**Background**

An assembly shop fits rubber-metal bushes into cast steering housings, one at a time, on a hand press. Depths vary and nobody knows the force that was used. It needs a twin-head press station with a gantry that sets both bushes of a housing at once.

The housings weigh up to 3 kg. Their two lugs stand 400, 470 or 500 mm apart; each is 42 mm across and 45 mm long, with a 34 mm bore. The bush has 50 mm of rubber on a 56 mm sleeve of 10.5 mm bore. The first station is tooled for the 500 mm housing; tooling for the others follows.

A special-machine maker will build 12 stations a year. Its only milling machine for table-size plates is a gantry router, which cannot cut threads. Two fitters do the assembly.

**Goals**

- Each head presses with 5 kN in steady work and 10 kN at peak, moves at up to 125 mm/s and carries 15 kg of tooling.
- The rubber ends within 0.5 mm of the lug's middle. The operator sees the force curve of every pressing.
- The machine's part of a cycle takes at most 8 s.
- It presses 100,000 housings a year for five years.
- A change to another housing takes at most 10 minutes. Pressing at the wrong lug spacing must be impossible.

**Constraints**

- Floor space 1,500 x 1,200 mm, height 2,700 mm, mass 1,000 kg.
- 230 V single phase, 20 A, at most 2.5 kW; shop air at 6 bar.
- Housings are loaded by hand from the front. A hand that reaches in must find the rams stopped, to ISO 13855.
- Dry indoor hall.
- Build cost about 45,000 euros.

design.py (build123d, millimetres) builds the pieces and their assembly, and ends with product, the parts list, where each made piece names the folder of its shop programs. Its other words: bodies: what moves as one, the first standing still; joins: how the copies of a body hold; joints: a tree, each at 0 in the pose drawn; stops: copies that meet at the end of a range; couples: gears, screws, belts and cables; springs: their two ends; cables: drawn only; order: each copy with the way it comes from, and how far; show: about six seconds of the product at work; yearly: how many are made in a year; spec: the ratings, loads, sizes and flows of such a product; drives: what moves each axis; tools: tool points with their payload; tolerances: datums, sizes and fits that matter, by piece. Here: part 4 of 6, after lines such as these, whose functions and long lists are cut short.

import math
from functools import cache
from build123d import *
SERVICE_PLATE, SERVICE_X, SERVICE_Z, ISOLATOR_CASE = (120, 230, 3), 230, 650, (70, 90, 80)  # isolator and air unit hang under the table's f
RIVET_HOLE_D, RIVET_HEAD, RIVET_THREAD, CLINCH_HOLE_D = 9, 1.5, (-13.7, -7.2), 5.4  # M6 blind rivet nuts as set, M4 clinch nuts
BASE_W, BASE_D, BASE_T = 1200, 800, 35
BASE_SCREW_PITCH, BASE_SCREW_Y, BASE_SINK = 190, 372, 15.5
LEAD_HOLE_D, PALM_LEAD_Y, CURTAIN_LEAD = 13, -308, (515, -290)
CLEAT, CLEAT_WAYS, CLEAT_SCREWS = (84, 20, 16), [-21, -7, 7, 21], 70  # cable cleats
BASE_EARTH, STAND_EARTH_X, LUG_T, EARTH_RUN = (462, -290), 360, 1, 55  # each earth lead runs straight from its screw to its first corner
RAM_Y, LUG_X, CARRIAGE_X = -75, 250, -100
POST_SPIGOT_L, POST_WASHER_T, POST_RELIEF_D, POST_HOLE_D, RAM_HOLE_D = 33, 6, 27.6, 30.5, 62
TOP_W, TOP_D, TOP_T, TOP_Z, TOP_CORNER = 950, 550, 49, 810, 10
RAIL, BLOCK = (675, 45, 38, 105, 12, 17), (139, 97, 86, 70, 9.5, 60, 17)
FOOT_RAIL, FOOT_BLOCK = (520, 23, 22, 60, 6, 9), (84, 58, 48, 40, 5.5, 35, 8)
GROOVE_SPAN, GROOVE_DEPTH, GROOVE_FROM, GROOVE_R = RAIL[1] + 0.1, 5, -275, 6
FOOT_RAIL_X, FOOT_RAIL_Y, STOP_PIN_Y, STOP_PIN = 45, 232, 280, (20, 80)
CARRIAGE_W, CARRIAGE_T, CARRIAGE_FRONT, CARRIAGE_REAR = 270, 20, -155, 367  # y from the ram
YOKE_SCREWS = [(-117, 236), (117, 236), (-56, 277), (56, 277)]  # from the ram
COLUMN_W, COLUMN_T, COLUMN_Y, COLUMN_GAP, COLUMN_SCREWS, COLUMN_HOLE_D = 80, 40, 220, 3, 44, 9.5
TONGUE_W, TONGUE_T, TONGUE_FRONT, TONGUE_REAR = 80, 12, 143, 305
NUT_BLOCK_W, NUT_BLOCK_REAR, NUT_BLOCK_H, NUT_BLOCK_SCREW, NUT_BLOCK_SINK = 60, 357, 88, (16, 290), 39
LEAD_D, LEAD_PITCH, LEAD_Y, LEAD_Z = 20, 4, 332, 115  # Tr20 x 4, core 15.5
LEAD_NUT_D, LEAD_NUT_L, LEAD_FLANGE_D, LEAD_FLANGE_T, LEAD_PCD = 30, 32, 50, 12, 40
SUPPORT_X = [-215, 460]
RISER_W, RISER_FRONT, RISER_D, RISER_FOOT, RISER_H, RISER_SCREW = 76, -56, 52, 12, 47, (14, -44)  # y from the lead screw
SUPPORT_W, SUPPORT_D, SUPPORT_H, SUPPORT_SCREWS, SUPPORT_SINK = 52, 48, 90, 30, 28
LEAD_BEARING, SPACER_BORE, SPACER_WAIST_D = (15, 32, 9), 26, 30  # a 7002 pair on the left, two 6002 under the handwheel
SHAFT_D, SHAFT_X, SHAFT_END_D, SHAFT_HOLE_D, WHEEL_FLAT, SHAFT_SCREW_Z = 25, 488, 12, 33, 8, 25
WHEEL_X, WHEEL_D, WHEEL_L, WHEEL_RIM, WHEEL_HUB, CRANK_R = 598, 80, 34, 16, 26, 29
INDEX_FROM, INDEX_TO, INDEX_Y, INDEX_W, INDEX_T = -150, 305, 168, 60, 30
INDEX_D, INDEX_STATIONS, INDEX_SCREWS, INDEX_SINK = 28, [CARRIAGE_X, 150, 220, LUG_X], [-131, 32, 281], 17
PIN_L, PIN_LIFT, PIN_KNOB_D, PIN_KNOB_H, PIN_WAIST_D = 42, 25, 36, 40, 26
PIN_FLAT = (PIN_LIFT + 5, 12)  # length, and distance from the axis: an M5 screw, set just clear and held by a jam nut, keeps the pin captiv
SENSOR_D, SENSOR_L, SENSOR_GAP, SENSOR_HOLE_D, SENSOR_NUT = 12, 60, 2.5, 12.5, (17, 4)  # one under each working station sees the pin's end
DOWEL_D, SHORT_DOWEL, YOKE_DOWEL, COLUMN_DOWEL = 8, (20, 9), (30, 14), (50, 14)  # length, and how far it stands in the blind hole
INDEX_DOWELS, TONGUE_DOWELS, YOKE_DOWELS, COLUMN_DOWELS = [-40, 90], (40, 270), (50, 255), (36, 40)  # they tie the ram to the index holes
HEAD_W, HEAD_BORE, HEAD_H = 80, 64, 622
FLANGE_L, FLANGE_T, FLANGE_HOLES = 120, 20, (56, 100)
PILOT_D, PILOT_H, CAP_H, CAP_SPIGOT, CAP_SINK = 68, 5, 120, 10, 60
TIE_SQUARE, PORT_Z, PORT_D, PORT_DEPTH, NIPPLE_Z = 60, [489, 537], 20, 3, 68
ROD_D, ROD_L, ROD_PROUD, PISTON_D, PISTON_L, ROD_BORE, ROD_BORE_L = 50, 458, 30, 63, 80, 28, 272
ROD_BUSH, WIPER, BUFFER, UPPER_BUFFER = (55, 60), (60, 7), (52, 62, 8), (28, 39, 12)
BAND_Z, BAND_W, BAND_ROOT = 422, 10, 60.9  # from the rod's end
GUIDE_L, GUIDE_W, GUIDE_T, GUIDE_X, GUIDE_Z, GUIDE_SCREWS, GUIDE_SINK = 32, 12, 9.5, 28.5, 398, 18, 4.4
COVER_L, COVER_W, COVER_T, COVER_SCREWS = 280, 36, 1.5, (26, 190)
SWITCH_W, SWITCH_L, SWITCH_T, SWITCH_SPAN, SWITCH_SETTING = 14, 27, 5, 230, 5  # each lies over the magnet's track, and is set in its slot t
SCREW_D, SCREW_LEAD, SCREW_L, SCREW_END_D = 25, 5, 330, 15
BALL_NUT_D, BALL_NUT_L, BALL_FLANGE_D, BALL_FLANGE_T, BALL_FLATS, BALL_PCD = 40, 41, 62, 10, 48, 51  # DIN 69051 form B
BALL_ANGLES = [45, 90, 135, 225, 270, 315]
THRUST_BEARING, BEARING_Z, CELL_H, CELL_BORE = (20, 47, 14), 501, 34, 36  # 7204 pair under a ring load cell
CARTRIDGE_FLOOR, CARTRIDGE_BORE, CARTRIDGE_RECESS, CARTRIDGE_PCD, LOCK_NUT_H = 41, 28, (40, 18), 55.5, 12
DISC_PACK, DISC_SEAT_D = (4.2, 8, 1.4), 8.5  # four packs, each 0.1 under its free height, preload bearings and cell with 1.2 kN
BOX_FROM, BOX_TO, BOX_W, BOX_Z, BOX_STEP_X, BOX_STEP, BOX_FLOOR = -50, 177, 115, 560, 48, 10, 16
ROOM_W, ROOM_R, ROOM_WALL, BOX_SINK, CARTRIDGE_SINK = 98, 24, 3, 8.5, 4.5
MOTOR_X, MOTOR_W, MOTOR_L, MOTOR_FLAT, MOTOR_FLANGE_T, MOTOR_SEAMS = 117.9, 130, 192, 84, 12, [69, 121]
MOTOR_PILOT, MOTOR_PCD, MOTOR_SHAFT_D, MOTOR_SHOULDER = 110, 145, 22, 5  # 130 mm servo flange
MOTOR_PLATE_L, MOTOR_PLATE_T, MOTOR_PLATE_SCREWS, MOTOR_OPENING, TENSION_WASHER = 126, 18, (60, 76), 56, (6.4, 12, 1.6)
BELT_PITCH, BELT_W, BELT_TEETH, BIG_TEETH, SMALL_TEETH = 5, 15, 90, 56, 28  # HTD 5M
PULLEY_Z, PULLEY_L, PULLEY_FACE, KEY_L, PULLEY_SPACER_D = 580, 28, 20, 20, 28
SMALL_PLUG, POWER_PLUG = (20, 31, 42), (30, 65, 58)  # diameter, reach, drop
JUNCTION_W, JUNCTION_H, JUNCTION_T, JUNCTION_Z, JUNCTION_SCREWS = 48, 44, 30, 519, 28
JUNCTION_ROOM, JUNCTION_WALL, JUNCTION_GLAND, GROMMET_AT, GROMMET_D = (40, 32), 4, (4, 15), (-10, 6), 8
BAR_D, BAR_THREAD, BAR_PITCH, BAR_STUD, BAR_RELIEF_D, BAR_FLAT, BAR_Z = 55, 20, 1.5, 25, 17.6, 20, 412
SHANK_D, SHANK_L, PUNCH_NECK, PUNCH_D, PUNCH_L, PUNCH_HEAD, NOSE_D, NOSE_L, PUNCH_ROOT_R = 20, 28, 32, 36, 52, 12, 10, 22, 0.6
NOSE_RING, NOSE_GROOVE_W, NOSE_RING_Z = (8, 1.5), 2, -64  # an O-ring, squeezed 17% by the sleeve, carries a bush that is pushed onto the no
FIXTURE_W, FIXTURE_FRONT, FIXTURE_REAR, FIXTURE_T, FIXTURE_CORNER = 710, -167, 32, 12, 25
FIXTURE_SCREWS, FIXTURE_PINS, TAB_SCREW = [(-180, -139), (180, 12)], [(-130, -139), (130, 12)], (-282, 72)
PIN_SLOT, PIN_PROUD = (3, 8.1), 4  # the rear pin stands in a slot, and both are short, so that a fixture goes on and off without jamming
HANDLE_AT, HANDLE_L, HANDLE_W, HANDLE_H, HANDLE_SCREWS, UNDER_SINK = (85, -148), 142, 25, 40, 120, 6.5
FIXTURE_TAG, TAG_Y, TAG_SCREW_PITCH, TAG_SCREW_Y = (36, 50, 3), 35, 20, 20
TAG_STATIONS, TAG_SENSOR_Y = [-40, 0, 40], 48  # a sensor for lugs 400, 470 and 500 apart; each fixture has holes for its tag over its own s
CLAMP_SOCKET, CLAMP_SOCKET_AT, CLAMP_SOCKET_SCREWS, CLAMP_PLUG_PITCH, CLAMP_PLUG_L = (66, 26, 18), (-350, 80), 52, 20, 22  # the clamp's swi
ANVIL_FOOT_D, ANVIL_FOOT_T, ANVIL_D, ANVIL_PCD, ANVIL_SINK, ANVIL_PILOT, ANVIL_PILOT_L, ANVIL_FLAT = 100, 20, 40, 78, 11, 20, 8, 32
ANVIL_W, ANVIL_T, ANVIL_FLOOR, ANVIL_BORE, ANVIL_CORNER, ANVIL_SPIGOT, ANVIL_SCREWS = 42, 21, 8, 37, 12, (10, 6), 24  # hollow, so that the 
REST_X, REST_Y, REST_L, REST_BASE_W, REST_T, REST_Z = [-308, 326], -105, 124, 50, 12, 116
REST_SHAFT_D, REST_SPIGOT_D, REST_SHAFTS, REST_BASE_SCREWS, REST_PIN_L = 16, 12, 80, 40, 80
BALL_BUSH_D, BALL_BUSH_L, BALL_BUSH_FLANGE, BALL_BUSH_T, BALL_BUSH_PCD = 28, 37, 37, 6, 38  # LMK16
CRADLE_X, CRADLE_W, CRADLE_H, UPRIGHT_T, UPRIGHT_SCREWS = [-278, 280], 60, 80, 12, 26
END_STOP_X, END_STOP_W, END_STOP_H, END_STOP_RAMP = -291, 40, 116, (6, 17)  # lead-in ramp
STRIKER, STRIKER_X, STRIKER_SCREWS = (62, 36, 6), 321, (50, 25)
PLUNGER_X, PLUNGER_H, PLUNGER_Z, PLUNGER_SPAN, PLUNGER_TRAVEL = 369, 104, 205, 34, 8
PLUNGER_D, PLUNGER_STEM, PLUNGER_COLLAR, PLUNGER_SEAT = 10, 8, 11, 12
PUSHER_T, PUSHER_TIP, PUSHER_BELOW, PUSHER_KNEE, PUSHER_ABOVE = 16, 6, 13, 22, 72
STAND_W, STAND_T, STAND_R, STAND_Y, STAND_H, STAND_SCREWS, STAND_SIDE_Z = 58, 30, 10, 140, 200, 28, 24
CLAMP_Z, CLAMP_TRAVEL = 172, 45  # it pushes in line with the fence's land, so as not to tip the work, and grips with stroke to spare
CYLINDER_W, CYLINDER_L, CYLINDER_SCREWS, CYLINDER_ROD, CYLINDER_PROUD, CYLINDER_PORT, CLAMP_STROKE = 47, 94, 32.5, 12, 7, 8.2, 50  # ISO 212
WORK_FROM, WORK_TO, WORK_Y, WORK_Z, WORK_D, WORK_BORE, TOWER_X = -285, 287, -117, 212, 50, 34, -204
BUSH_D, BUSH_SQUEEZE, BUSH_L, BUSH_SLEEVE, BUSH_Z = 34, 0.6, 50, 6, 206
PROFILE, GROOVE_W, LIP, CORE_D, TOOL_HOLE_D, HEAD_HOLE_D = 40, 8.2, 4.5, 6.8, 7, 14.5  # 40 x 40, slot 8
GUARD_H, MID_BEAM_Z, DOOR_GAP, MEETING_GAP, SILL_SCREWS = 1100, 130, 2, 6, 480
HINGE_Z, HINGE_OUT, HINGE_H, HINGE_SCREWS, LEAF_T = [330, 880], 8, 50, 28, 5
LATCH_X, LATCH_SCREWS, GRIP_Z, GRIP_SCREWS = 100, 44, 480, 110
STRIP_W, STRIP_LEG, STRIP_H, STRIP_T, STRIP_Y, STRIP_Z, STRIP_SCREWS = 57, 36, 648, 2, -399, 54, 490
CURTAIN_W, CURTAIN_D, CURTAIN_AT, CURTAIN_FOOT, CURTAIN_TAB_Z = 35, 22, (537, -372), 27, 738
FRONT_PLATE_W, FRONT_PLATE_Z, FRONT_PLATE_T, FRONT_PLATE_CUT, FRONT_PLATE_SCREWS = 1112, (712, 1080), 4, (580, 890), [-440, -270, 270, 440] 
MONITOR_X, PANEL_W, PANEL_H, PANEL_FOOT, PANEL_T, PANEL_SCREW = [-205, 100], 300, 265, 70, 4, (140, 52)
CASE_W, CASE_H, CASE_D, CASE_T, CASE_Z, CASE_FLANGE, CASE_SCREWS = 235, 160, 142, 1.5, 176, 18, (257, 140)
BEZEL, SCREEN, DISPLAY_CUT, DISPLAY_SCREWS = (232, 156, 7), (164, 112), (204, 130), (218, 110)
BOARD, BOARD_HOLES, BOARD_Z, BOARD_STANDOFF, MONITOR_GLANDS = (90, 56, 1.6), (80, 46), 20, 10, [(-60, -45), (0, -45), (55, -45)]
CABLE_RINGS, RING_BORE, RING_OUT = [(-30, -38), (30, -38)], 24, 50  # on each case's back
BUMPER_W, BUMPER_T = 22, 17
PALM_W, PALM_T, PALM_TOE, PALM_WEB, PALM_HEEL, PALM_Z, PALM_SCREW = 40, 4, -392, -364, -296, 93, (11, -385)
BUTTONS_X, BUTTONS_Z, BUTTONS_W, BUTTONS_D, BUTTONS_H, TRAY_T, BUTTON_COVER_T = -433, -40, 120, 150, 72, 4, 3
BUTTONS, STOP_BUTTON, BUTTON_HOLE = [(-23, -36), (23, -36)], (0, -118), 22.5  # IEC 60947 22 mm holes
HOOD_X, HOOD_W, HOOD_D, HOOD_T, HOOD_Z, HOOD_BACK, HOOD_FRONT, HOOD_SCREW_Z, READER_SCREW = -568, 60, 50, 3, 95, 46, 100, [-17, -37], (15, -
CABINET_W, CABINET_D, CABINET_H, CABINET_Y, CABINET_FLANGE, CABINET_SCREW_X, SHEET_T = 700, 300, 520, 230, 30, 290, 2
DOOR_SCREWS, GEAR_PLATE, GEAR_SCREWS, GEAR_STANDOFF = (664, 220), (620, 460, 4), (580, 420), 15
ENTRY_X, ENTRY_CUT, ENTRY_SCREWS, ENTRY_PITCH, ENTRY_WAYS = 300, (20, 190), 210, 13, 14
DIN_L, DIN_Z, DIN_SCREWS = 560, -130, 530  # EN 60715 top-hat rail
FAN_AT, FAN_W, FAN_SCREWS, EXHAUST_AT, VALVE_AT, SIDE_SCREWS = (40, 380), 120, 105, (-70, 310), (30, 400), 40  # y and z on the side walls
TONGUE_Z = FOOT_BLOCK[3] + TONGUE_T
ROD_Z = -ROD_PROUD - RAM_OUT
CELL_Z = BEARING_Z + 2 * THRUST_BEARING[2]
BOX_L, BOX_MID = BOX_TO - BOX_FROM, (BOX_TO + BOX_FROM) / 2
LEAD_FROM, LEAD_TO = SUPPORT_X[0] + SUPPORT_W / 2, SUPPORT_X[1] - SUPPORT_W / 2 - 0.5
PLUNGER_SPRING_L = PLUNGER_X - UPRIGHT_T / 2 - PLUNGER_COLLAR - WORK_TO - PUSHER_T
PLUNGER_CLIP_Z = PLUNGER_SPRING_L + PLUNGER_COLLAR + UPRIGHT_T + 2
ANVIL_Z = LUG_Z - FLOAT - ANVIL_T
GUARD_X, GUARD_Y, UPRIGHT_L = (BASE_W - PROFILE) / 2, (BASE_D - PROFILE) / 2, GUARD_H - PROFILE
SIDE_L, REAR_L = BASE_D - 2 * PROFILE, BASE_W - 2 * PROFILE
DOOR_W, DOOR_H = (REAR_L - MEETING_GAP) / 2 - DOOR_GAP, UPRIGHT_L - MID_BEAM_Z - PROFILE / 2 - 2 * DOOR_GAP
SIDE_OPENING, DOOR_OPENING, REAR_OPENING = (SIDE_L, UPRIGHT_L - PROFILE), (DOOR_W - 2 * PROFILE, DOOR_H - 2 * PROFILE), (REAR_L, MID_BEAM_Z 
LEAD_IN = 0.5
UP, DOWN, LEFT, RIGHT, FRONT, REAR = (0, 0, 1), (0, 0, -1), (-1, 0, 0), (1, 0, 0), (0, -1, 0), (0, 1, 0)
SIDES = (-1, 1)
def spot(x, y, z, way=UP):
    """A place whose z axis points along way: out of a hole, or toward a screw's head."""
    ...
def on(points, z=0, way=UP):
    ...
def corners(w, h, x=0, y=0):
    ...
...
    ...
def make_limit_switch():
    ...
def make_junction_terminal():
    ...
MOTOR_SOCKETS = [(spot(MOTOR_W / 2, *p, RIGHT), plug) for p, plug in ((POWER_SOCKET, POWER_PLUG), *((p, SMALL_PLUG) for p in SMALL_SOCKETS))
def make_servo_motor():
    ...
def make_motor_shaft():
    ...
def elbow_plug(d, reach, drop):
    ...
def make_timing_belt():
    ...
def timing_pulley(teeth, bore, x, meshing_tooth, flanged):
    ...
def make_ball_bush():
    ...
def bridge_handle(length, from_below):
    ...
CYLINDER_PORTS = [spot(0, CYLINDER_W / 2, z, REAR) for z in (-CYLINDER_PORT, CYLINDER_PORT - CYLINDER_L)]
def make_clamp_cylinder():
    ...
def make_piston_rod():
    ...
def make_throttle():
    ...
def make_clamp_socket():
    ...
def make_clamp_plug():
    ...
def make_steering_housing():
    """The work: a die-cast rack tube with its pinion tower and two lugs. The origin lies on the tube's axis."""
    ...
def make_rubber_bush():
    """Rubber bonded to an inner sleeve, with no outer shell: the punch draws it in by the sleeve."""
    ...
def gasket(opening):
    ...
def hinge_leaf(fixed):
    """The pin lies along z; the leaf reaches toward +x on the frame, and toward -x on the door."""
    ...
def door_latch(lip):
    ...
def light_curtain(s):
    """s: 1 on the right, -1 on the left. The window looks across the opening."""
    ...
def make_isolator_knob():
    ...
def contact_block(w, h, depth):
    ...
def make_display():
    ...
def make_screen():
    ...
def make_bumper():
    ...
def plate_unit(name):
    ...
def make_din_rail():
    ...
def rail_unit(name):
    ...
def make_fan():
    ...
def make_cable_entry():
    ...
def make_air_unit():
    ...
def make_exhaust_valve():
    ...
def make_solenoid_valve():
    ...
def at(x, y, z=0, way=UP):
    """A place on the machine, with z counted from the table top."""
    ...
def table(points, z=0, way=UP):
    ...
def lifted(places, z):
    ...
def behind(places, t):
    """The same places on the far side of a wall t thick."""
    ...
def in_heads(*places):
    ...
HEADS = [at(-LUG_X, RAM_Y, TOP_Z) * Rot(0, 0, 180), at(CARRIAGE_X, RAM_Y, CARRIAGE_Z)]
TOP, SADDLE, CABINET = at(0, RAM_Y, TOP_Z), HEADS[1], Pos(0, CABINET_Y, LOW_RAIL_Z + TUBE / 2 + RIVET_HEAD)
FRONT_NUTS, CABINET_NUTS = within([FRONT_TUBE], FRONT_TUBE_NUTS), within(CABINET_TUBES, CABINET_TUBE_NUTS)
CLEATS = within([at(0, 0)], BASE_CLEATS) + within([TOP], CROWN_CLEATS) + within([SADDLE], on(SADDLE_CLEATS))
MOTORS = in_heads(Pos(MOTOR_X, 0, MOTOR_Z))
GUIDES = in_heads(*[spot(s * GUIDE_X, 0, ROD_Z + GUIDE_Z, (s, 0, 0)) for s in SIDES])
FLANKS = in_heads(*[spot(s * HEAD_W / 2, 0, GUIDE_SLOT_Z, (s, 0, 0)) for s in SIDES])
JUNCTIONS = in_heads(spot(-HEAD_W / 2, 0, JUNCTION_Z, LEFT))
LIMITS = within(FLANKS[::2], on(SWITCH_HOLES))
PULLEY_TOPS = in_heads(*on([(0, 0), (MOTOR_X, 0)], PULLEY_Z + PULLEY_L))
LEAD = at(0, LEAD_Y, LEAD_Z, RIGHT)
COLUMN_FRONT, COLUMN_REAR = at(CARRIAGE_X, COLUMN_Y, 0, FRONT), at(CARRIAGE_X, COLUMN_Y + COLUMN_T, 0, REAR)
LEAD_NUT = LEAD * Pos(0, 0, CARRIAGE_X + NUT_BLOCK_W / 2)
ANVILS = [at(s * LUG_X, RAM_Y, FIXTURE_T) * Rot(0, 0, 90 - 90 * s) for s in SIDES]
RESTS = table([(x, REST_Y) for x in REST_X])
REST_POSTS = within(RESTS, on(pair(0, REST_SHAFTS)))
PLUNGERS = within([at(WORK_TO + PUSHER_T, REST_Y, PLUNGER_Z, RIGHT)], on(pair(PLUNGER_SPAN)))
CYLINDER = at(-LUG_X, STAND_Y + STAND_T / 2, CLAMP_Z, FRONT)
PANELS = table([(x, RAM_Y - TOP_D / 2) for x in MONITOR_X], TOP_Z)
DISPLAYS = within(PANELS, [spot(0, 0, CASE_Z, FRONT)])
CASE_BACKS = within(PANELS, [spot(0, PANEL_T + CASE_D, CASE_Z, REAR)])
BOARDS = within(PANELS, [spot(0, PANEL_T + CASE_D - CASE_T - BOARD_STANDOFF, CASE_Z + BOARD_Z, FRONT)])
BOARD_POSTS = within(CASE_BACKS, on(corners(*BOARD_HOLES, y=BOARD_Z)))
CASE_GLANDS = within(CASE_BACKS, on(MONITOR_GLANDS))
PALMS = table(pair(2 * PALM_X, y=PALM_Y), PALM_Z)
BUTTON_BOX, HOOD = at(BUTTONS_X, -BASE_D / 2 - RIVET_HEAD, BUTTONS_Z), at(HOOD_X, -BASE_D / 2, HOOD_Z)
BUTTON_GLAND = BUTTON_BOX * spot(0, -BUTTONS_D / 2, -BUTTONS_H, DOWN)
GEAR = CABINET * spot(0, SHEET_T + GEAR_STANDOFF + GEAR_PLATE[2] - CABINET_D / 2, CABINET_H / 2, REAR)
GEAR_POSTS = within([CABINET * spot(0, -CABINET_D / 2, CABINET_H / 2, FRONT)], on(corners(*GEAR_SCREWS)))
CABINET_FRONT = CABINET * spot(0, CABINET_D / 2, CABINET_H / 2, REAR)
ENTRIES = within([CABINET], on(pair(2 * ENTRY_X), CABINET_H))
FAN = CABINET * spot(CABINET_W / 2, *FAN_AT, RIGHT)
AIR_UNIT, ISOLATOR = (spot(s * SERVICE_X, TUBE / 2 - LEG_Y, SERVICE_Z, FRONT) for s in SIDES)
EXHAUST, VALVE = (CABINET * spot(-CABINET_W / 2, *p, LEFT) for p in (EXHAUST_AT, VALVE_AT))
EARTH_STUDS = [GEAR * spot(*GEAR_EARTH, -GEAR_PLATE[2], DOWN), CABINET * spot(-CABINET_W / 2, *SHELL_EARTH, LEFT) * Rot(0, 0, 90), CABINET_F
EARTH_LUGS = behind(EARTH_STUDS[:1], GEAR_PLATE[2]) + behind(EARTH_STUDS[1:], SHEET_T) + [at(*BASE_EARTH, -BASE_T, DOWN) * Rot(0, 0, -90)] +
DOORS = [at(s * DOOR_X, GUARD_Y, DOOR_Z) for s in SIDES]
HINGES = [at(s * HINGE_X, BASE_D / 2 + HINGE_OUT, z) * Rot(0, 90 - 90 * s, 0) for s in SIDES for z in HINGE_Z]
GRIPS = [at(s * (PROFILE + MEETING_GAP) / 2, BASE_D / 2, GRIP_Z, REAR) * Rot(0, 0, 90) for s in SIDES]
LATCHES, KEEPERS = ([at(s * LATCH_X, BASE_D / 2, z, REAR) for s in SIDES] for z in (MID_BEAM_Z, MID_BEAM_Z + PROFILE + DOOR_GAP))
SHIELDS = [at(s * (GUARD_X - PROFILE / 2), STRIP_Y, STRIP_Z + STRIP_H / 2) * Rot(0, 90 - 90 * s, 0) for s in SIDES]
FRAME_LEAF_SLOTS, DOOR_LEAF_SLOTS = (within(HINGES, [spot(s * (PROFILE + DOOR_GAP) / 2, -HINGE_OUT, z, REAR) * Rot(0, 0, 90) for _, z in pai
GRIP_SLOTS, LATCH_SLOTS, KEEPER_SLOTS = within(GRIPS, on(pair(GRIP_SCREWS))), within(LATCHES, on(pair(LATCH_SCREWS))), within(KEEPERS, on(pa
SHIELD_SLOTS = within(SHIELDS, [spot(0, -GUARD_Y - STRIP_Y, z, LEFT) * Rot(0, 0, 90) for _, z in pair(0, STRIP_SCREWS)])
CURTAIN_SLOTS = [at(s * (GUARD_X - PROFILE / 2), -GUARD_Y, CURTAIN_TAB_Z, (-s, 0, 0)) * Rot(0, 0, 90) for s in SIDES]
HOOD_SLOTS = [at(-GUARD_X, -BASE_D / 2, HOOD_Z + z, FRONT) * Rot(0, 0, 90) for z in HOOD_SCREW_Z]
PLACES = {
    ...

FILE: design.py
    "Column dowel": lifted(within([COLUMN_FRONT], on(COLUMN_DOWEL_HOLES[:2])) + within([COLUMN_REAR], on(COLUMN_DOWEL_HOLES[2:])), -COLUMN_T - COLUMN_DOWEL[1]),
    "Yoke dowel": within([SADDLE], on(pair(YOKE_DOWELS[0], y=YOKE_DOWELS[1]), -CARRIAGE_T - YOKE_DOWEL[1])),
    "Lead screw": [LEAD],
    "Lead nut": [LEAD_NUT],
    "Riser": table([(x, LEAD_Y) for x in SUPPORT_X]),
    "Screw support": table([(x, LEAD_Y) for x in SUPPORT_X], RISER_H),
    **dict.fromkeys(("Support bearing inner ring", "Support bearing outer ring"), [LEAD * Pos(0, 0, SUPPORT_X[1] + x) for x in (-SUPPORT_W / 2, SUPPORT_W / 2 - LEAD_BEARING[2])]),
    **dict.fromkeys(("Fixed bearing inner ring", "Fixed bearing outer ring"), [LEAD * Pos(0, 0, x) for x in (LEAD_FROM - SUPPORT_W, LEAD_FROM - LEAD_BEARING[2])]),
    "Bearing spacer": [LEAD * Pos(0, 0, x) for x in SUPPORT_X],
    "Support lock nut": [LEAD * spot(0, 0, LEAD_FROM - SUPPORT_W, DOWN)],
    "Handwheel shaft": lifted([LEAD], SHAFT_X),
    "Handwheel": lifted([LEAD], WHEEL_X),
    "Crank handle": [LEAD * Pos(0, CRANK_R, WHEEL_X + WHEEL_L)],
    "Index plate": [at(0, INDEX_Y, INDEX_T)],
    "Index dowel": table(INDEX_DOWEL_HOLES, SHORT_DOWEL[1], DOWN),
    "Station sensor": table(SENSOR_HOLES, TONGUE_Z - PIN_L - SENSOR_GAP) + table(TAG_SENSOR_HOLES, FIXTURE_T - SENSOR_GAP),  # the last three look for the fixture's tag
    "Sensor nut": table(SENSOR_HOLES + TAG_SENSOR_HOLES) + table(SENSOR_HOLES + TAG_SENSOR_HOLES, -BASE_T, DOWN),
    "Index pin": [at(CARRIAGE_X, INDEX_Y, TONGUE_Z)],
    "Keeper jam nut": [at(CARRIAGE_X, TONGUE_FRONT, TONGUE_Z - TONGUE_T / 2, FRONT)],

    "Front cap": HEADS,
    "Rod bush": lifted(HEADS, WIPER[1] + 1 - PILOT_H),
    "Rod wiper": lifted(HEADS, -PILOT_H),
    "Grease nipple": in_heads(spot(-HEAD_W / 2, 0, NIPPLE_Z, LEFT)),
    "Ram buffer": lifted(HEADS, CAP_H + CAP_SPIGOT),
    "Upper buffer": lifted(HEADS, BEARING_Z - CARTRIDGE_FLOOR - UPPER_BUFFER[2]),
    "Ram housing": HEADS,
    "Side cover": FLANKS,
    "Limit switch": LIMITS,
    "Port plug": in_heads(*[spot(0, PORT_DEPTH - HEAD_W / 2, z, FRONT) for z in PORT_Z]),
    "Ram rod": lifted(HEADS, ROD_Z),
    "Guide band": lifted(HEADS, ROD_Z + BAND_Z + 0.15),
    "Ram guide": GUIDES,
    "Switch magnet": lifted(GUIDES[::2], GUIDE_T - 3.2),
    "Ball screw": lifted(HEADS, BEARING_Z),
    "Ball nut": lifted(HEADS, ROD_Z + ROD_L),
    "Bearing cartridge": lifted(HEADS, BEARING_Z),
    **dict.fromkeys(("Thrust bearing inner ring", "Thrust bearing outer ring"), in_heads(Pos(0, 0, BEARING_Z), Pos(0, 0, BEARING_Z + THRUST_BEARING[2]))),
    "Bearing lock nut": lifted(HEADS, CELL_Z),
    "Load cell": lifted(HEADS, CELL_Z),
    "Belt housing": lifted(HEADS, BOX_Z),
    **dict.fromkeys(("Needle bearing cup", "Needle bearing cage"), lifted(HEADS, CELL_Z + CELL_H + LEAD_IN)),
    "Disc spring pack": in_heads(*on(CARTRIDGE_HOLES, BOX_Z + BOX_FLOOR - CARTRIDGE_SINK)),
    "Tension washer": in_heads(*on(corners(*MOTOR_PLATE_SCREWS, x=MOTOR_X), BOX_Z + BOX_FLOOR)),
    "Belt lid": in_heads(Pos(BOX_MID, 0, HEAD_H)),
    "Motor plate": MOTORS,
    "Servo motor": MOTORS,
    "Motor shaft": MOTORS,
    "Pulley spacer": lifted(MOTORS, MOTOR_SHOULDER),
    "Power plug": within(MOTORS, [MOTOR_SOCKETS[0][0]]),
    "Signal plug": within(MOTORS, [place for place, _ in MOTOR_SOCKETS[1:]]),
    "Driven pulley": lifted(HEADS, PULLEY_Z),
    "Motor pulley": in_heads(Pos(MOTOR_X, 0, PULLEY_Z)),
    "Driven key": in_heads(key_seat(SCREW_END_D)),
    "Motor key": in_heads(Pos(MOTOR_X, 0) * key_seat(MOTOR_SHAFT_D)),
    "Pulley washer": PULLEY_TOPS,
    "Timing belt": lifted(HEADS, PULLEY_Z + PULLEY_FACE / 2),
    "Junction box": JUNCTIONS,
    "Junction terminal": JUNCTIONS,
    "Junction gland": within(JUNCTIONS, [spot(JUNCTION_GLAND[0], -JUNCTION_H / 2, JUNCTION_GLAND[1], FRONT)]),
    "Grommet": within(JUNCTIONS, [spot(GROMMET_AT[0], -JUNCTION_H / 2, GROMMET_AT[1], FRONT)]),
    "Short tool bar": [at(-LUG_X, RAM_Y, BAR_Z)],
    "Long tool bar": [at(CARRIAGE_X, RAM_Y, BAR_Z)],
    "Punch": table([(-LUG_X, RAM_Y), (CARRIAGE_X, RAM_Y)], BAR_Z),
    "Nose ring": table([(-LUG_X, RAM_Y), (CARRIAGE_X, RAM_Y)], BAR_Z + NOSE_RING_Z),

    "Fixture plate": [at(0, 0)],
    "Fixture pin": table(FIXTURE_PINS, PIN_PROUD - SHORT_DOWEL[0]),
    "Fixture handle": table([HANDLE_AT], FIXTURE_T),
    "Fixture tag": [at(TAG_STATIONS[-1], TAG_Y, FIXTURE_T)],
    "Pedestal": ANVILS,
    "Anvil": table(pair(2 * LUG_X, y=RAM_Y), ANVIL_Z),
    "Rest base": lifted(RESTS, FIXTURE_T),
    "Rest stop pin": lifted(RESTS, FIXTURE_T),
    "Rest shaft": lifted(REST_POSTS, FIXTURE_T),
    "Rest spring": lifted(REST_POSTS, FIXTURE_T + REST_T),
    "Rest washer": lifted(REST_POSTS, REST_Z + BALL_BUSH_T),
    "Ball bush": lifted(REST_POSTS, REST_Z),
    "Left rest plate": lifted(RESTS[:1], REST_Z),
    "Right rest plate": lifted(RESTS[1:], REST_Z),
    "Striker plate": [at(STRIKER_X, REST_Y, REST_Z - REST_T)],
    "Cradle": table([(x, REST_Y) for x in CRADLE_X], REST_Z),
    "End stop": [at(END_STOP_X, REST_Y, REST_Z)],
    "Plunger post": [at(PLUNGER_X, REST_Y, REST_Z)],
    "Plunger bush": lifted(PLUNGERS, PLUNGER_SPRING_L + PLUNGER_COLLAR),
    "Plunger rod": PLUNGERS,
    "Plunger spring": PLUNGERS,
    "Plunger clip": lifted(PLUNGERS, PLUNGER_CLIP_Z + 0.05),
    "Pusher": [at(WORK_TO + PUSHER_T, REST_Y, PLUNGER_Z)],
    "Clamp stand": [at(-LUG_X, STAND_Y, FIXTURE_T)],
    "Clamp cylinder": [CYLINDER],
    "Piston rod": lifted([CYLINDER], CYLINDER_PROUD + CLAMP_TRAVEL),
    "Clamp rod": lifted([CYLINDER], CYLINDER_PROUD + CLAMP_TRAVEL),
    "Throttle": within([CYLINDER], CYLINDER_PORTS),
    "Clamp socket": [at(*CLAMP_SOCKET_AT)],
    "Clamp plug": within([at(*CLAMP_SOCKET_AT)], on(pair(CLAMP_PLUG_PITCH), CLAMP_SOCKET[2])),
    "Steering housing": [at(0, WORK_Y, WORK_Z)],
    "Rubber bush": table(pair(2 * LUG_X, y=RAM_Y), BUSH_Z),

    "Front upright": table(pair(2 * GUARD_X, y=-GUARD_Y), UPRIGHT_L / 2),
    "Rear upright": table(pair(2 * GUARD_X, y=GUARD_Y), UPRIGHT_L / 2),
    "Top beam": table(pair(0, 2 * GUARD_Y), GUARD_H - PROFILE / 2, RIGHT),
    "Side beam": table(pair(2 * GUARD_X), GUARD_H - PROFILE / 2, REAR),
    "Side sill": table(pair(2 * GUARD_X), PROFILE / 2, REAR),
    "Rear beam": [at(0, GUARD_Y, MID_BEAM_Z, RIGHT)],
    "Rear sill": [at(0, GUARD_Y, PROFILE / 2, RIGHT)],
    "Left pane": [at(-GUARD_X, 0, GUARD_H / 2, RIGHT)],
    "Right pane": [at(GUARD_X, 0, GUARD_H / 2, RIGHT)],
    "Side gasket": table(pair(2 * GUARD_X), GUARD_H / 2, RIGHT),
    **dict.fromkeys(("Rear pane", "Rear gasket"), [at(0, GUARD_Y, PROFILE + REAR_OPENING[1] / 2, REAR)]),
    "Door stile": within(DOORS, on(pair(DOOR_W - PROFILE))),
    "Door bar": within(DOORS, [spot(0, 0, s * (DOOR_H - PROFILE) / 2, RIGHT) for s in SIDES]),
    **dict.fromkeys(("Door pane", "Door gasket"), within(DOORS, [spot(0, 0, 0, REAR)])),
    "Frame leaf": HINGES,
    "Door leaf": HINGES,
    "Door handle": GRIPS,
    "Door switch": LATCHES,
    "Door keeper": KEEPERS,
    "Front slot nut": lifted(SHIELD_SLOTS + CURTAIN_SLOTS + HOOD_SLOTS, -LIP),
    "Rear slot nut": lifted(FRAME_LEAF_SLOTS, -LIP),
    "Switch slot nut": lifted(LATCH_SLOTS, -LIP),
    "Leaf slot nut": lifted(DOOR_LEAF_SLOTS, -LIP),
    "Handle slot nut": lifted(GRIP_SLOTS, -LIP),
    "Keeper slot nut": lifted(KEEPER_SLOTS, -LIP),
    "Front plate": [at(0, RAM_Y - TOP_D / 2, 0, FRONT)],
    "Curtain shield": SHIELDS,
    "Light curtain sender": [at(-CURTAIN_AT[0], CURTAIN_AT[1])],
    "Light curtain receiver": [at(*CURTAIN_AT)],

    "Monitor panel": PANELS,
    "Monitor case": within(PANELS, [Pos(0, PANEL_T, CASE_Z)]),
    "Monitor lid": within(PANELS, [Pos(0, PANEL_T + CASE_D / 2, CASE_Z + s * (CASE_H - CASE_T) / 2) for s in SIDES]),
    "Monitor bumper": within(PANELS, on(pair(CASE_W - BUMPER_W - 4 * CASE_T, y=PANEL_T + CASE_D), CASE_Z)),
    "Display": DISPLAYS,
    "Display glass": lifted(DISPLAYS, BEZEL[2] - 2),
    "Amplifier board": BOARDS,
    "Board standoff": behind(BOARD_POSTS, CASE_T),
    "Monitor gland": CASE_GLANDS,
    "Monitor gland nut": behind(CASE_GLANDS, CASE_T),
    "Cable ring": within(CASE_BACKS, on(CABLE_RINGS)),
    "Palm bracket": lifted(PALMS, -PALM_Z),
    "Palm button": PALMS,
    "Palm contacts": lifted(PALMS, -PALM_T),
    "Button tray": [BUTTON_BOX],
    "Button cover": [BUTTON_BOX],
    "Push button": within([BUTTON_BOX], on(BUTTONS)),
    "Push button contacts": within([BUTTON_BOX], on(BUTTONS, -BUTTON_COVER_T)),
    "Emergency stop": [BUTTON_BOX * Pos(*STOP_BUTTON)],
    "Emergency stop contacts": [BUTTON_BOX * Pos(*STOP_BUTTON, -BUTTON_COVER_T)],
    "Button gland": [BUTTON_GLAND],
    "Button gland nut": behind([BUTTON_GLAND], TRAY_T),
    "Button clinch nut": within([BUTTON_BOX], on(BUTTON_COVER_HOLES, TRAY_T + BUTTON_COVER_T - BUTTONS_H)),
    "Reader hood": [HOOD],
    "Code reader": [HOOD],
}


def end_screws(name, length, ends=SIDES):
    """Screws in a profile's core, their heads under the lips of the profile that it butts on."""
    return "ISO7380 M8x20", within(PLACES[name], [spot(0, 0, s * (length / 2 + LIP), (0, 0, s)) for s in ends])


SCREWS = {
    "Cabinet screw": ("ISO4762 M6x20", within([CABINET], on(CABINET_HOLES, SHEET_T))),
    "Cabinet cover screw": ("ISO7380 M4x8", within([CABINET_FRONT], on(DOOR_HOLES, SHEET_T))),
    "Standoff screw": ("ISO7380 M6x8", GEAR_POSTS),
    "Gear plate screw": ("ISO7380 M6x10", within([GEAR], on(corners(*GEAR_SCREWS)))),
    "Unit screw, thread lock": ("ISO7380 M4x6", within([GEAR], on(GEAR_HOLES, 2) + on(pair(DIN_SCREWS, y=DIN_Z), 1))),
    "Fan screw": ("ISO7380 M4x10", within([FAN], on(corners(FAN_SCREWS, FAN_SCREWS)))),
    "Entry screw": ("ISO4762 M4x16", within(ENTRIES, on(pair(0, ENTRY_SCREWS), 12))),
    "Air unit screw": ("ISO7380 M4x10", behind(within([AIR_UNIT], on(pair(SIDE_SCREWS))), SERVICE_PLATE[2])),
    "Valve screw": ("ISO7380 M4x10", behind(within([EXHAUST, VALVE], on(pair(SIDE_SCREWS))), SHEET_T)),
    "Earth stud": ("ISO7380 M6x12", EARTH_STUDS),
    "Earth screw": ("ISO7380 M6x16", lifted(EARTH_LUGS[3:], LUG_T)),
    "Cleat screw": ("ISO7380 M6x25", lifted(within(CLEATS, CLEAT_HOLES), CLEAT[2])),
    "Base screw": ("ISO4762 M10x30", table(BASE_SCREWS, -BASE_SINK)),
    "Post screw": ("ISO4762 M20x40", table(POSTS, -BASE_T - POST_WASHER_T, DOWN)),
    "Rail screw": ("ISO4762 M12x40", within([TOP], on(RAIL_HOLES, RAIL[2] - RAIL[5] - GROOVE_DEPTH))),
    "Saddle screw, thread lock": ("ISO4762 M12x20", within([SADDLE], on(BLOCK_HOLES, -13))),
    "Yoke screw, thread lock": ("ISO4762 M12x25", within([SADDLE], on(YOKE_SCREWS, -13))),
    "Column screw": ("ISO4762 M8x60", within([COLUMN_FRONT], on(COLUMN_HOLES[:2])) + within([COLUMN_REAR], on(COLUMN_HOLES[2:]))),
    "Lower rail screw": ("ISO4762 M6x25", table(FOOT_RAIL_HOLES, FOOT_RAIL[2] - FOOT_RAIL[5])),
    "Tongue screw, thread lock": ("ISO4762 M6x12", within(PLACES["Tongue"], on(corners(FOOT_BLOCK[5], FOOT_BLOCK[5]), -UNDER_SINK))),
    "Nut housing screw": ("ISO4762 M8x60", table(pair(2 * NUT_BLOCK_SCREW[0], 0, CARRIAGE_X, NUT_BLOCK_SCREW[1]), TONGUE_Z + NUT_BLOCK_H - NUT_BLOCK_SINK)),
    "Slide nut screw": ("ISO4762 M5x20", within([LEAD_NUT], on(circle_of(LEAD_PCD), LEAD_FLANGE_T))),
    "Riser screw": ("ISO4762 M8x25", table(RISER_HOLES, RISER_FOOT)),
    "Support screw": ("ISO4762 M8x35", within(PLACES["Riser"], on(pair(SUPPORT_SCREWS), SUPPORT_SINK, DOWN))),
    "Spacer set screw": ("ISO4026 M6x6", table([(x, LEAD_Y + SPACER_WAIST_D / 2 + 6) for x in SUPPORT_X], LEAD_Z, REAR)),

    "Shaft set screw, thread lock": ("ISO4026 M5x6", [LEAD * spot(0, SHAFT_D / 2, SHAFT_X + SHAFT_SCREW_Z, REAR)]),
    "Wheel set screw, thread lock": ("ISO4026 M5x8", [LEAD * spot(0, WHEEL_HUB / 2, WHEEL_X + 7, REAR)]),
    "Pin keeper screw": ("ISO4026 M5x20", [at(CARRIAGE_X, INDEX_Y - PIN_FLAT[1] - 20.2, TONGUE_Z - TONGUE_T / 2, FRONT)]),
    "Index screw": ("ISO4762 M8x25", table([(x, INDEX_Y) for x in INDEX_SCREWS], INDEX_T - INDEX_SINK)),
    "Head screw": ("ISO4762 M8x35", in_heads(*on(corners(*FLANGE_HOLES), FLANGE_T))),
    "Tie screw": ("ISO4762 M8x80", in_heads(*on(TIES, CAP_SINK, DOWN))),
    "Side cover screw": ("ISO7380 M3x6", within(FLANKS, on(corners(*COVER_SCREWS)))),
    "Limit screw": ("ISO4762 M3x10", lifted(LIMITS, SWITCH_T)),
    "Guide screw, thread lock": ("ISO4762 M4x12", within(GUIDES, on(pair(0, GUIDE_SCREWS), GUIDE_T - GUIDE_SINK))),
    "Ram nut screw, thread lock": ("ISO4762 M6x20", within(PLACES["Ball nut"], on(circle_of(BALL_PCD, BALL_ANGLES), BALL_FLANGE_T))),
    "Housing screw": ("ISO4762 M8x25", in_heads(*on(TIES, BOX_Z + BOX_FLOOR - BOX_SINK))),
    "Cartridge screw, thread lock": ("ISO4762 M4x20", lifted(PLACES["Disc spring pack"], DISC_PACK[2])),
    "Lid screw": ("ISO7380 M4x10", within(PLACES["Belt lid"], on(LID_HOLES))),
    "Motor screw": ("ISO4762 M8x25", within(MOTORS, on(circle_of(MOTOR_PCD), -MOTOR_FLANGE_T, DOWN))),
    "Tension screw": ("ISO4762 M6x20", lifted(PLACES["Tension washer"], TENSION_WASHER[2])),
    "Pulley screw, thread lock": ("ISO4762 M6x16", lifted(PULLEY_TOPS, 3)),
    "Terminal screw": ("ISO4762 M3x10", lifted(JUNCTIONS, SWITCH_T)),
    "Junction screw": ("ISO4762 M3x35", within(JUNCTIONS, on(pair(JUNCTION_SCREWS), JUNCTION_T))),
    "Punch set screw": ("ISO4026 M8x16", within(PLACES["Punch"], [spot(0, SHANK_D / 2 + 15, SHANK_L / 2, REAR)])),
    "Fixture screw": ("ISO4762 M12x20", table(FIXTURE_SCREWS, FIXTURE_T - UNDER_SINK)),
    "Tab screw": ("ISO4762 M6x16", table([TAB_SCREW], FIXTURE_T - UNDER_SINK)),
    "Tag screw": ("ISO7380 M4x10", table(TAG_HOLES, FIXTURE_T + FIXTURE_TAG[2])),
    "Clamp socket screw": ("ISO4762 M4x25", table(CLAMP_SOCKET_HOLES, CLAMP_SOCKET[2])),
    "Underside screw": ("ISO4762 M6x16", table(UNDERSIDE_HOLES, UNDER_SINK, DOWN)),
    "Pedestal screw": ("ISO4762 M8x20", within(ANVILS, on(ANVIL_HOLES, ANVIL_FOOT_T - ANVIL_SINK))),
    "Anvil screw, thread lock": ("ISO4762 M5x16", within(PLACES["Anvil"], on(pair(ANVIL_SCREWS), ANVIL_FLOOR))),
    "Rest screw, thread lock": ("ISO7380 M6x10", lifted(PLACES["Rest washer"], 1.5)),
    "Ball bush screw, thread lock": ("ISO4762 M4x12", within(RESTS, on(BALL_BUSH_HOLES, REST_Z + BALL_BUSH_T - 4.1))),
    "Striker screw": ("ISO4762 M4x12", table(corners(*STRIKER_SCREWS, STRIKER_X, REST_Y), REST_Z - GUIDE_SINK - 1)),
    "Cradle screw": ("ISO4762 M5x20", table([p for x in (END_STOP_X, *CRADLE_X, PLUNGER_X) for p in pair(0, UPRIGHT_SCREWS, x, REST_Y)], REST_Z - REST_T, DOWN)),
    "Cylinder screw": ("ISO4762 M6x30", within([CYLINDER], on(corners(CYLINDER_SCREWS, CYLINDER_SCREWS), STAND_T - 10))),
    "Stand side screw": ("ISO4762 M4x6", [at(s * STAND_W / 2 - LUG_X, STAND_Y, FIXTURE_T + STAND_SIDE_Z, (s, 0, 0)) for s in SIDES]),
    "Sill screw": ("ISO7380 M8x20", table(SILL_HOLES, LIP)),
    "Front upright screw": end_screws("Front upright", UPRIGHT_L, [1]),
    "Rear upright screw": end_screws("Rear upright", UPRIGHT_L, [1]),
    "Side beam screw": end_screws("Side beam", SIDE_L),
    "Side sill screw": end_screws("Side sill", SIDE_L),
    "Rear beam screw": end_screws("Rear beam", REAR_L),
    "Rear sill screw": end_screws("Rear sill", REAR_L),
    "Door bar screw": end_screws("Door bar", DOOR_OPENING[0]),
    "Frame leaf screw": ("ISO7380 M5x14", lifted(FRAME_LEAF_SLOTS, LEAF_T)),
    "Door leaf screw": ("ISO7380 M5x14", lifted(DOOR_LEAF_SLOTS, LEAF_T)),
    "Handle screw": ("ISO7380 M5x14", lifted(GRIP_SLOTS, LEAF_T)),
    "Door switch screw": ("ISO7380 M5x14", lifted(LATCH_SLOTS, LEAF_T)),
    "Keeper screw": ("ISO7380 M5x14", lifted(KEEPER_SLOTS, LEAF_T)),
    "Front plate screw": ("ISO7380 M6x12", within(PLACES["Front plate"], on(FRONT_PLATE_HOLES, FRONT_PLATE_T))),
    "Shield screw": ("ISO7380 M5x12", lifted(SHIELD_SLOTS, STRIP_T)),
    "Curtain screw": ("ISO7380 M5x12", lifted(CURTAIN_SLOTS, 3)),
    "Curtain foot screw": ("ISO7380 M4x10", table(CURTAIN_HOLES, 3)),
    "Hood screw": ("ISO7380 M5x12", lifted(HOOD_SLOTS, HOOD_T)),
    "Reader screw": ("ISO7380 M4x8", within([HOOD * spot(0, -HOOD_D, 0, FRONT)], on(pair(2 * READER_SCREW[0], y=READER_SCREW[1])))),
    "Panel screw": ("ISO4762 M6x12", within(PANELS, on(pair(2 * PANEL_SCREW[0], y=PANEL_SCREW[1]), PANEL_T))),
    "Case screw": ("ISO7380 M4x6", behind(within(DISPLAYS, on(corners(*CASE_SCREWS))), PANEL_T + CASE_T)),
    "Display screw": ("ISO4762 M3x8", behind(within(DISPLAYS, on(corners(*DISPLAY_SCREWS))), PANEL_T)),
    "Board post screw": ("ISO7380 M3x6", BOARD_POSTS),
    "Board screw": ("ISO7380 M3x6", within(BOARDS, on(corners(*BOARD_HOLES), BOARD[2]))),
    "Palm screw": ("ISO7380 M4x10", table(PALM_HOLES, PALM_T)),
    "Tray screw": ("ISO4762 M6x20", lifted(FRONT_NUTS[:-1], RIVET_HEAD + TRAY_T)),
    "Button cover screw": ("ISO7380 M4x10", within([BUTTON_BOX], on(BUTTON_COVER_HOLES, -BUTTONS_H, DOWN))),
}
PLACES.update({name: places for name, (_, places) in SCREWS.items()})


def placed(name, piece=None):
    piece = piece or make_screw(SCREWS[name][0])
    return [place * piece for place in PLACES[name]]


if __name__ == "__main__":
    assembly = Compound(children=[
        *placed("Leg", make_leg()),  # Leg
        *placed("Front tube", make_front_tube()),  # Front tube
        *placed("Long tube", make_long_tube()),  # Long tube
        *placed("Cabinet tube", make_cabinet_tube()),  # Cabinet tube
        *placed("Rivet nut", make_rivet_nut()),  # Rivet nut
        *placed("Side tube", make_side_tube()),  # Side tube
        *placed("Foot pad", make_foot_pad()),  # Foot pad
        *placed("Seat bar", make_seat_bar()),  # Seat bar
        *placed("Service plate", make_service_plate()),  # Service plate
        *placed("Levelling foot", make_levelling_foot()),  # Levelling foot
        *placed("Foot nut", hex_nut(16, 24, 14.8)),  # Foot nut
        *placed("Cabinet shell", make_cabinet_shell()),  # Cabinet shell
        *placed("Cabinet floor", make_cabinet_floor()),  # Cabinet floor
        *placed("Cabinet roof", make_cabinet_roof()),  # Cabinet roof
        *placed("Cabinet cover", make_cabinet_cover()),  # Cabinet cover
        *placed("Gear plate", make_gear_plate()),  # Gear plate
        *placed("Gear standoff", hex_nut(6, 10, GEAR_STANDOFF)),  # Gear standoff
        *placed("Servo drive", plate_unit("Servo drive")),  # Servo drive
        *placed("Mains filter", plate_unit("Mains filter")),  # Mains filter
        *placed("Power supply", plate_unit("Power supply")),  # Power supply
        *placed("DIN rail", make_din_rail()),  # DIN rail
        *placed("Circuit breaker", rail_unit("Circuit breaker")),  # Circuit breaker
        *placed("Contactor", rail_unit("Contactor")),  # Contactor
        *placed("Safety relay", rail_unit("Safety relay")),  # Safety relay
        *placed("PLC", rail_unit("PLC")),  # PLC
        *placed("Network switch", rail_unit("Network switch")),  # Network switch
        *placed("Branch fuses", rail_unit("Branch fuses")),  # Branch fuses
        *placed("Terminal row", rail_unit("Terminal row")),  # Terminal row
        *placed("Cabinet fan", make_fan()),  # Cabinet fan
        *placed("Isolator knob", make_isolator_knob()),  # Isolator knob
        *placed("Isolator switch", contact_block(*ISOLATOR_CASE)),  # Isolator switch
        *placed("Cable entry", make_cable_entry()),  # Cable entry
        *placed("Cover clinch nut", make_clinch_nut()),  # Cover clinch nut
        *placed("Entry clinch nut", make_clinch_nut()),  # Entry clinch nut
        *placed("Earth lug", make_earth_lug()),  # Earth lug
        *placed("Earth nut", make_earth_nut()),  # Earth nut
        *placed("Cable cleat", make_cable_cleat()),  # Cable cleat
        *placed("Table grommet", grommet(LEAD_HOLE_D, 6)),  # Table grommet
        *placed("Air service unit", make_air_unit()),  # Air service unit
        *placed("Safety exhaust valve", make_exhaust_valve()),  # Safety exhaust valve
        *placed("Solenoid valve", make_solenoid_valve()),  # Solenoid valve
        *placed("Base plate", make_base_plate()),  # Base plate
        *placed("Post", make_post()),  # Post
        *placed("Post washer", ring(21, 50, POST_WASHER_T)),  # Post washer
        *placed("Post nut", make_post_nut()),  # Post nut
        *placed("Top plate", make_top_plate()),  # Top plate
        *placed("Rail", profile_rail(RAIL)),  # Rail
        *placed("Runner block", runner_block(RAIL, BLOCK)),  # Runner block
        *placed("Saddle plate", make_saddle_plate()),  # Saddle plate
        *placed("Column yoke", make_column_yoke()),  # Column yoke
        *placed("Column", make_column()),  # Column
        *placed("Lower rail", profile_rail(FOOT_RAIL)),  # Lower rail
        *placed("Lower runner block", runner_block(FOOT_RAIL, FOOT_BLOCK)),  # Lower runner block
        *placed("Slide stop pin", dowel(*STOP_PIN)),  # Slide stop pin
        *placed("Tongue", make_tongue()),  # Tongue
        *placed("Nut housing", make_nut_housing()),  # Nut housing
        *placed("Tongue dowel", dowel(DOWEL_D, SHORT_DOWEL[0])),  # Tongue dowel
        *placed("Column dowel", dowel(DOWEL_D, COLUMN_DOWEL[0])),  # Column dowel
        *placed("Yoke dowel", dowel(DOWEL_D, YOKE_DOWEL[0])),  # Yoke dowel
        *placed("Lead screw", make_lead_screw()),  # Lead screw
        *placed("Lead nut", make_lead_nut()),  # Lead nut
        *placed("Riser", make_riser()),  # Riser
        *placed("Screw support", make_screw_support()),  # Screw support
        *placed("Support bearing inner ring", ball_bearing_rings(*LEAD_BEARING)[0]),  # Support bearing inner ring
        *placed("Support bearing outer ring", ball_bearing_rings(*LEAD_BEARING)[1]),  # Support bearing outer ring
        *placed("Fixed bearing inner ring", angular_bearing_rings(*LEAD_BEARING)[0]),  # Fixed bearing inner ring
        *placed("Fixed bearing outer ring", angular_bearing_rings(*LEAD_BEARING)[1]),  # Fixed bearing outer ring
        *placed("Bearing spacer", make_bearing_spacer()),  # Bearing spacer
        *placed("Support lock nut", slotted_nut(LEAD_BEARING[0], 25, 8)),  # Support lock nut
        *placed("Handwheel shaft", make_handwheel_shaft()),  # Handwheel shaft
        *placed("Handwheel", make_handwheel()),  # Handwheel
        *placed("Crank handle", make_crank_handle()),  # Crank handle
        *placed("Index plate", make_index_plate()),  # Index plate
        *placed("Index dowel", dowel(DOWEL_D, SHORT_DOWEL[0])),  # Index dowel
        *placed("Station sensor", make_station_sensor()),  # Station sensor
        *placed("Sensor nut", hex_nut(SENSOR_D, *SENSOR_NUT)),  # Sensor nut
        *placed("Index pin", make_index_pin()),  # Index pin
        *placed("Keeper jam nut", hex_nut(5, 8, 4.7)),  # Keeper jam nut
        *placed("Front cap", make_front_cap()),  # Front cap
        *placed("Rod bush", ring(ROD_D + 0.04, *ROD_BUSH, 0.6)),  # Rod bush
        *placed("Rod wiper", make_wiper()),  # Rod wiper
        *placed("Grease nipple", make_grease_nipple()),  # Grease nipple
        *placed("Ram buffer", ring(*BUFFER)),  # Ram buffer
        *placed("Upper buffer", ring(*UPPER_BUFFER)),  # Upper buffer
        *placed("Ram housing", make_ram_housing()),  # Ram housing
        *placed("Side cover", make_side_cover()),  # Side cover
        *placed("Limit switch", make_limit_switch()),  # Limit switch
        *placed("Port plug", make_port_plug()),  # Port plug
        *placed("Ram rod", make_ram_rod()),  # Ram rod
        *placed("Guide band", ring(BAND_ROOT, HEAD_BORE - 0.1, BAND_W - 0.3)),  # Guide band
        *placed("Ram guide", make_ram_guide()),  # Ram guide
        *placed("Switch magnet", ring(0, 6, 3, 0.2)),  # Switch magnet
        *placed("Ball screw", make_ball_screw()),  # Ball screw
        *placed("Ball nut", make_ball_nut()),  # Ball nut
        *placed("Bearing cartridge", make_bearing_cartridge()),  # Bearing cartridge
        *placed("Thrust bearing inner ring", angular_bearing_rings(*THRUST_BEARING)[0]),  # Thrust bearing inner ring
        *placed("Thrust bearing outer ring", angular_bearing_rings(*THRUST_BEARING)[1]),  # Thrust bearing outer ring
        *placed("Bearing lock nut", slotted_nut(THRUST_BEARING[0], 32, LOCK_NUT_H)),  # Bearing lock nut
        *placed("Load cell", make_load_cell()),  # Load cell
        *placed("Belt housing", make_belt_housing()),  # Belt housing
        *placed("Needle bearing cup", make_needle_bearing_cup()),  # Needle bearing cup
        *placed("Needle bearing cage", make_needle_bearing_needles()),  # Needle bearing cage
        *placed("Disc spring pack", ring(*DISC_PACK)),  # Disc spring pack
        *placed("Tension washer", ring(*TENSION_WASHER)),  # Tension washer
        *placed("Belt lid", make_belt_lid()),  # Belt lid
        *placed("Motor plate", make_motor_plate()),  # Motor plate
        *placed("Servo motor", make_servo_motor()),  # Servo motor
        *placed("Motor shaft", make_motor_shaft()),  # Motor shaft
        *placed("Pulley spacer", make_pulley_spacer()),  # Pulley spacer
        *placed("Power plug", elbow_plug(*POWER_PLUG)),  # Power plug
        *placed("Signal plug", elbow_plug(*SMALL_PLUG)),  # Signal plug
        *placed("Driven pulley", timing_pulley(BIG_TEETH, SCREW_END_D, 0, 74, False)),  # Driven pulley
        *placed("Motor pulley", timing_pulley(SMALL_TEETH, MOTOR_SHAFT_D, MOTOR_X, 29, True)),  # Motor pulley
        *placed("Driven key", parallel_key(SCREW_END_D)),  # Driven key
        *placed("Motor key", parallel_key(MOTOR_SHAFT_D)),  # Motor key
        *placed("Pulley washer", ring(6.6, 30, 3)),  # Pulley washer
        *placed("Timing belt", make_timing_belt()),  # Timing belt
        *placed("Junction box", make_junction_box()),  # Junction box
        *placed("Junction terminal", make_junction_terminal()),  # Junction terminal
        *placed("Junction gland", make_gland()),  # Junction gland
        *placed("Grommet", grommet(GROMMET_D, 5)),  # Grommet
        *placed("Short tool bar", make_short_tool_bar()),  # Short tool bar
        *placed("Long tool bar", make_long_tool_bar()),  # Long tool bar
        *placed("Punch", make_punch()),  # Punch
        *placed("Nose ring", o_ring(*NOSE_RING)),  # Nose ring
        *placed("Fixture plate", make_fixture_plate()),  # Fixture plate
        *placed("Fixture pin", dowel(DOWEL_D, SHORT_DOWEL[0])),  # Fixture pin
        *placed("Fixture handle", bridge_handle(HANDLE_L, True)),  # Fixture handle
        *placed("Fixture tag", make_fixture_tag()),  # Fixture tag
        *placed("Pedestal", make_pedestal()),  # Pedestal
        *placed("Anvil", make_anvil()),  # Anvil
        *placed("Rest base", make_rest_base()),  # Rest base
        *placed("Rest stop pin", dowel(10, REST_PIN_L)),  # Rest stop pin
        *placed("Rest shaft", make_rest_shaft()),  # Rest shaft
        *placed("Rest spring", make_rest_spring()),  # Rest spring
        *placed("Rest washer", ring(6.4, 20, 1.5)),  # Rest washer
        *placed("Ball bush", make_ball_bush()),  # Ball bush
        *placed("Left rest plate", make_left_rest_plate()),  # Left rest plate
        *placed("Right rest plate", make_right_rest_plate()),  # Right rest plate
        *placed("Striker plate", make_striker_plate()),  # Striker plate
        *placed("Cradle", make_cradle()),  # Cradle
        *placed("End stop", make_end_stop()),  # End stop
        *placed("Plunger post", make_plunger_post()),  # Plunger post
        *placed("Plunger bush", make_plunger_bush()),  # Plunger bush
        *placed("Plunger rod", make_plunger_rod()),  # Plunger rod
        *placed("Plunger spring", make_plunger_spring()),  # Plunger spring
        *placed("Plunger clip", make_e_clip()),  # Plunger clip
        *placed("Pusher", make_pusher()),  # Pusher
        *placed("Clamp stand", make_clamp_stand()),  # Clamp stand
        *placed("Clamp cylinder", make_clamp_cylinder()),  # Clamp cylinder
        *placed("Piston rod", make_piston_rod()),  # Piston rod
        *placed("Clamp rod", make_clamp_rod()),  # Clamp rod
        *placed("Throttle", make_throttle()),  # Throttle
        *placed("Clamp socket", make_clamp_socket()),  # Clamp socket
        *placed("Clamp plug", make_clamp_plug()),  # Clamp plug
        *placed("Steering housing", make_steering_housing()),  # Steering housing
        *placed("Rubber bush", make_rubber_bush()),  # Rubber bush
        *placed("Front upright", make_front_upright()),  # Front upright
        *placed("Rear upright", make_rear_upright()),  # Rear upright
        *placed("Top beam", make_top_beam()),  # Top beam
        *placed("Side beam", make_side_beam()),  # Side beam
        *placed("Side sill", make_side_sill()),  # Side sill
        *placed("Rear beam", make_rear_beam()),  # Rear beam
        *placed("Rear sill", make_rear_sill()),  # Rear sill
        *placed("Left pane", make_left_pane()),  # Left pane
        *placed("Right pane", make_right_pane()),  # Right pane
        *placed("Side gasket", gasket(SIDE_OPENING)),  # Side gasket
        *placed("Rear pane", make_rear_pane()),  # Rear pane
        *placed("Rear gasket", gasket(REAR_OPENING)),  # Rear gasket
        *placed("Door stile", make_door_stile()),  # Door stile
        *placed("Door bar", make_door_bar()),  # Door bar
        *placed("Door pane", make_door_pane()),  # Door pane
        *placed("Door gasket", gasket(DOOR_OPENING)),  # Door gasket
        *placed("Frame leaf", hinge_leaf(True)),  # Frame leaf
        *placed("Door leaf", hinge_leaf(False)),  # Door leaf
        *placed("Door handle", bridge_handle(GRIP_SCREWS + 22, False)),  # Door handle
        *placed("Door switch", door_latch(False)),  # Door switch
        *placed("Door keeper", door_latch(True)),  # Door keeper
        *placed("Front slot nut", make_hammer_nut()),  # Front slot nut
        *placed("Rear slot nut", make_hammer_nut()),  # Rear slot nut
        *placed("Switch slot nut", make_hammer_nut()),  # Switch slot nut
        *placed("Leaf slot nut", make_hammer_nut()),  # Leaf slot nut
        *placed("Handle slot nut", make_hammer_nut()),  # Handle slot nut
        *placed("Keeper slot nut", make_hammer_nut()),  # Keeper slot nut
        *placed("Front plate", make_front_plate()),  # Front plate
        *placed("Curtain shield", make_curtain_shield()),  # Curtain shield
        *placed("Light curtain sender", light_curtain(-1)),  # Light curtain sender
        *placed("Light curtain receiver", light_curtain(1)),  # Light curtain receiver
        *placed("Monitor panel", make_monitor_panel()),  # Monitor panel
        *placed("Monitor case", make_monitor_case()),  # Monitor case
        *placed("Monitor lid", make_monitor_lid()),  # Monitor lid
        *placed("Monitor bumper", make_bumper()),  # Monitor bumper
        *placed("Display", make_display()),  # Display
        *placed("Display glass", make_screen()),  # Display glass
        *placed("Amplifier board", make_amplifier_board()),  # Amplifier board
        *placed("Board standoff", hex_nut(3, 5.5, BOARD_STANDOFF)),  # Board standoff
        *placed("Monitor gland", make_gland()),  # Monitor gland
        *placed("Monitor gland nut", hex_nut(12, 15, 2.8)),  # Monitor gland nut
        *placed("Cable ring", make_cable_ring()),  # Cable ring
        *placed("Palm bracket", make_palm_bracket()),  # Palm bracket
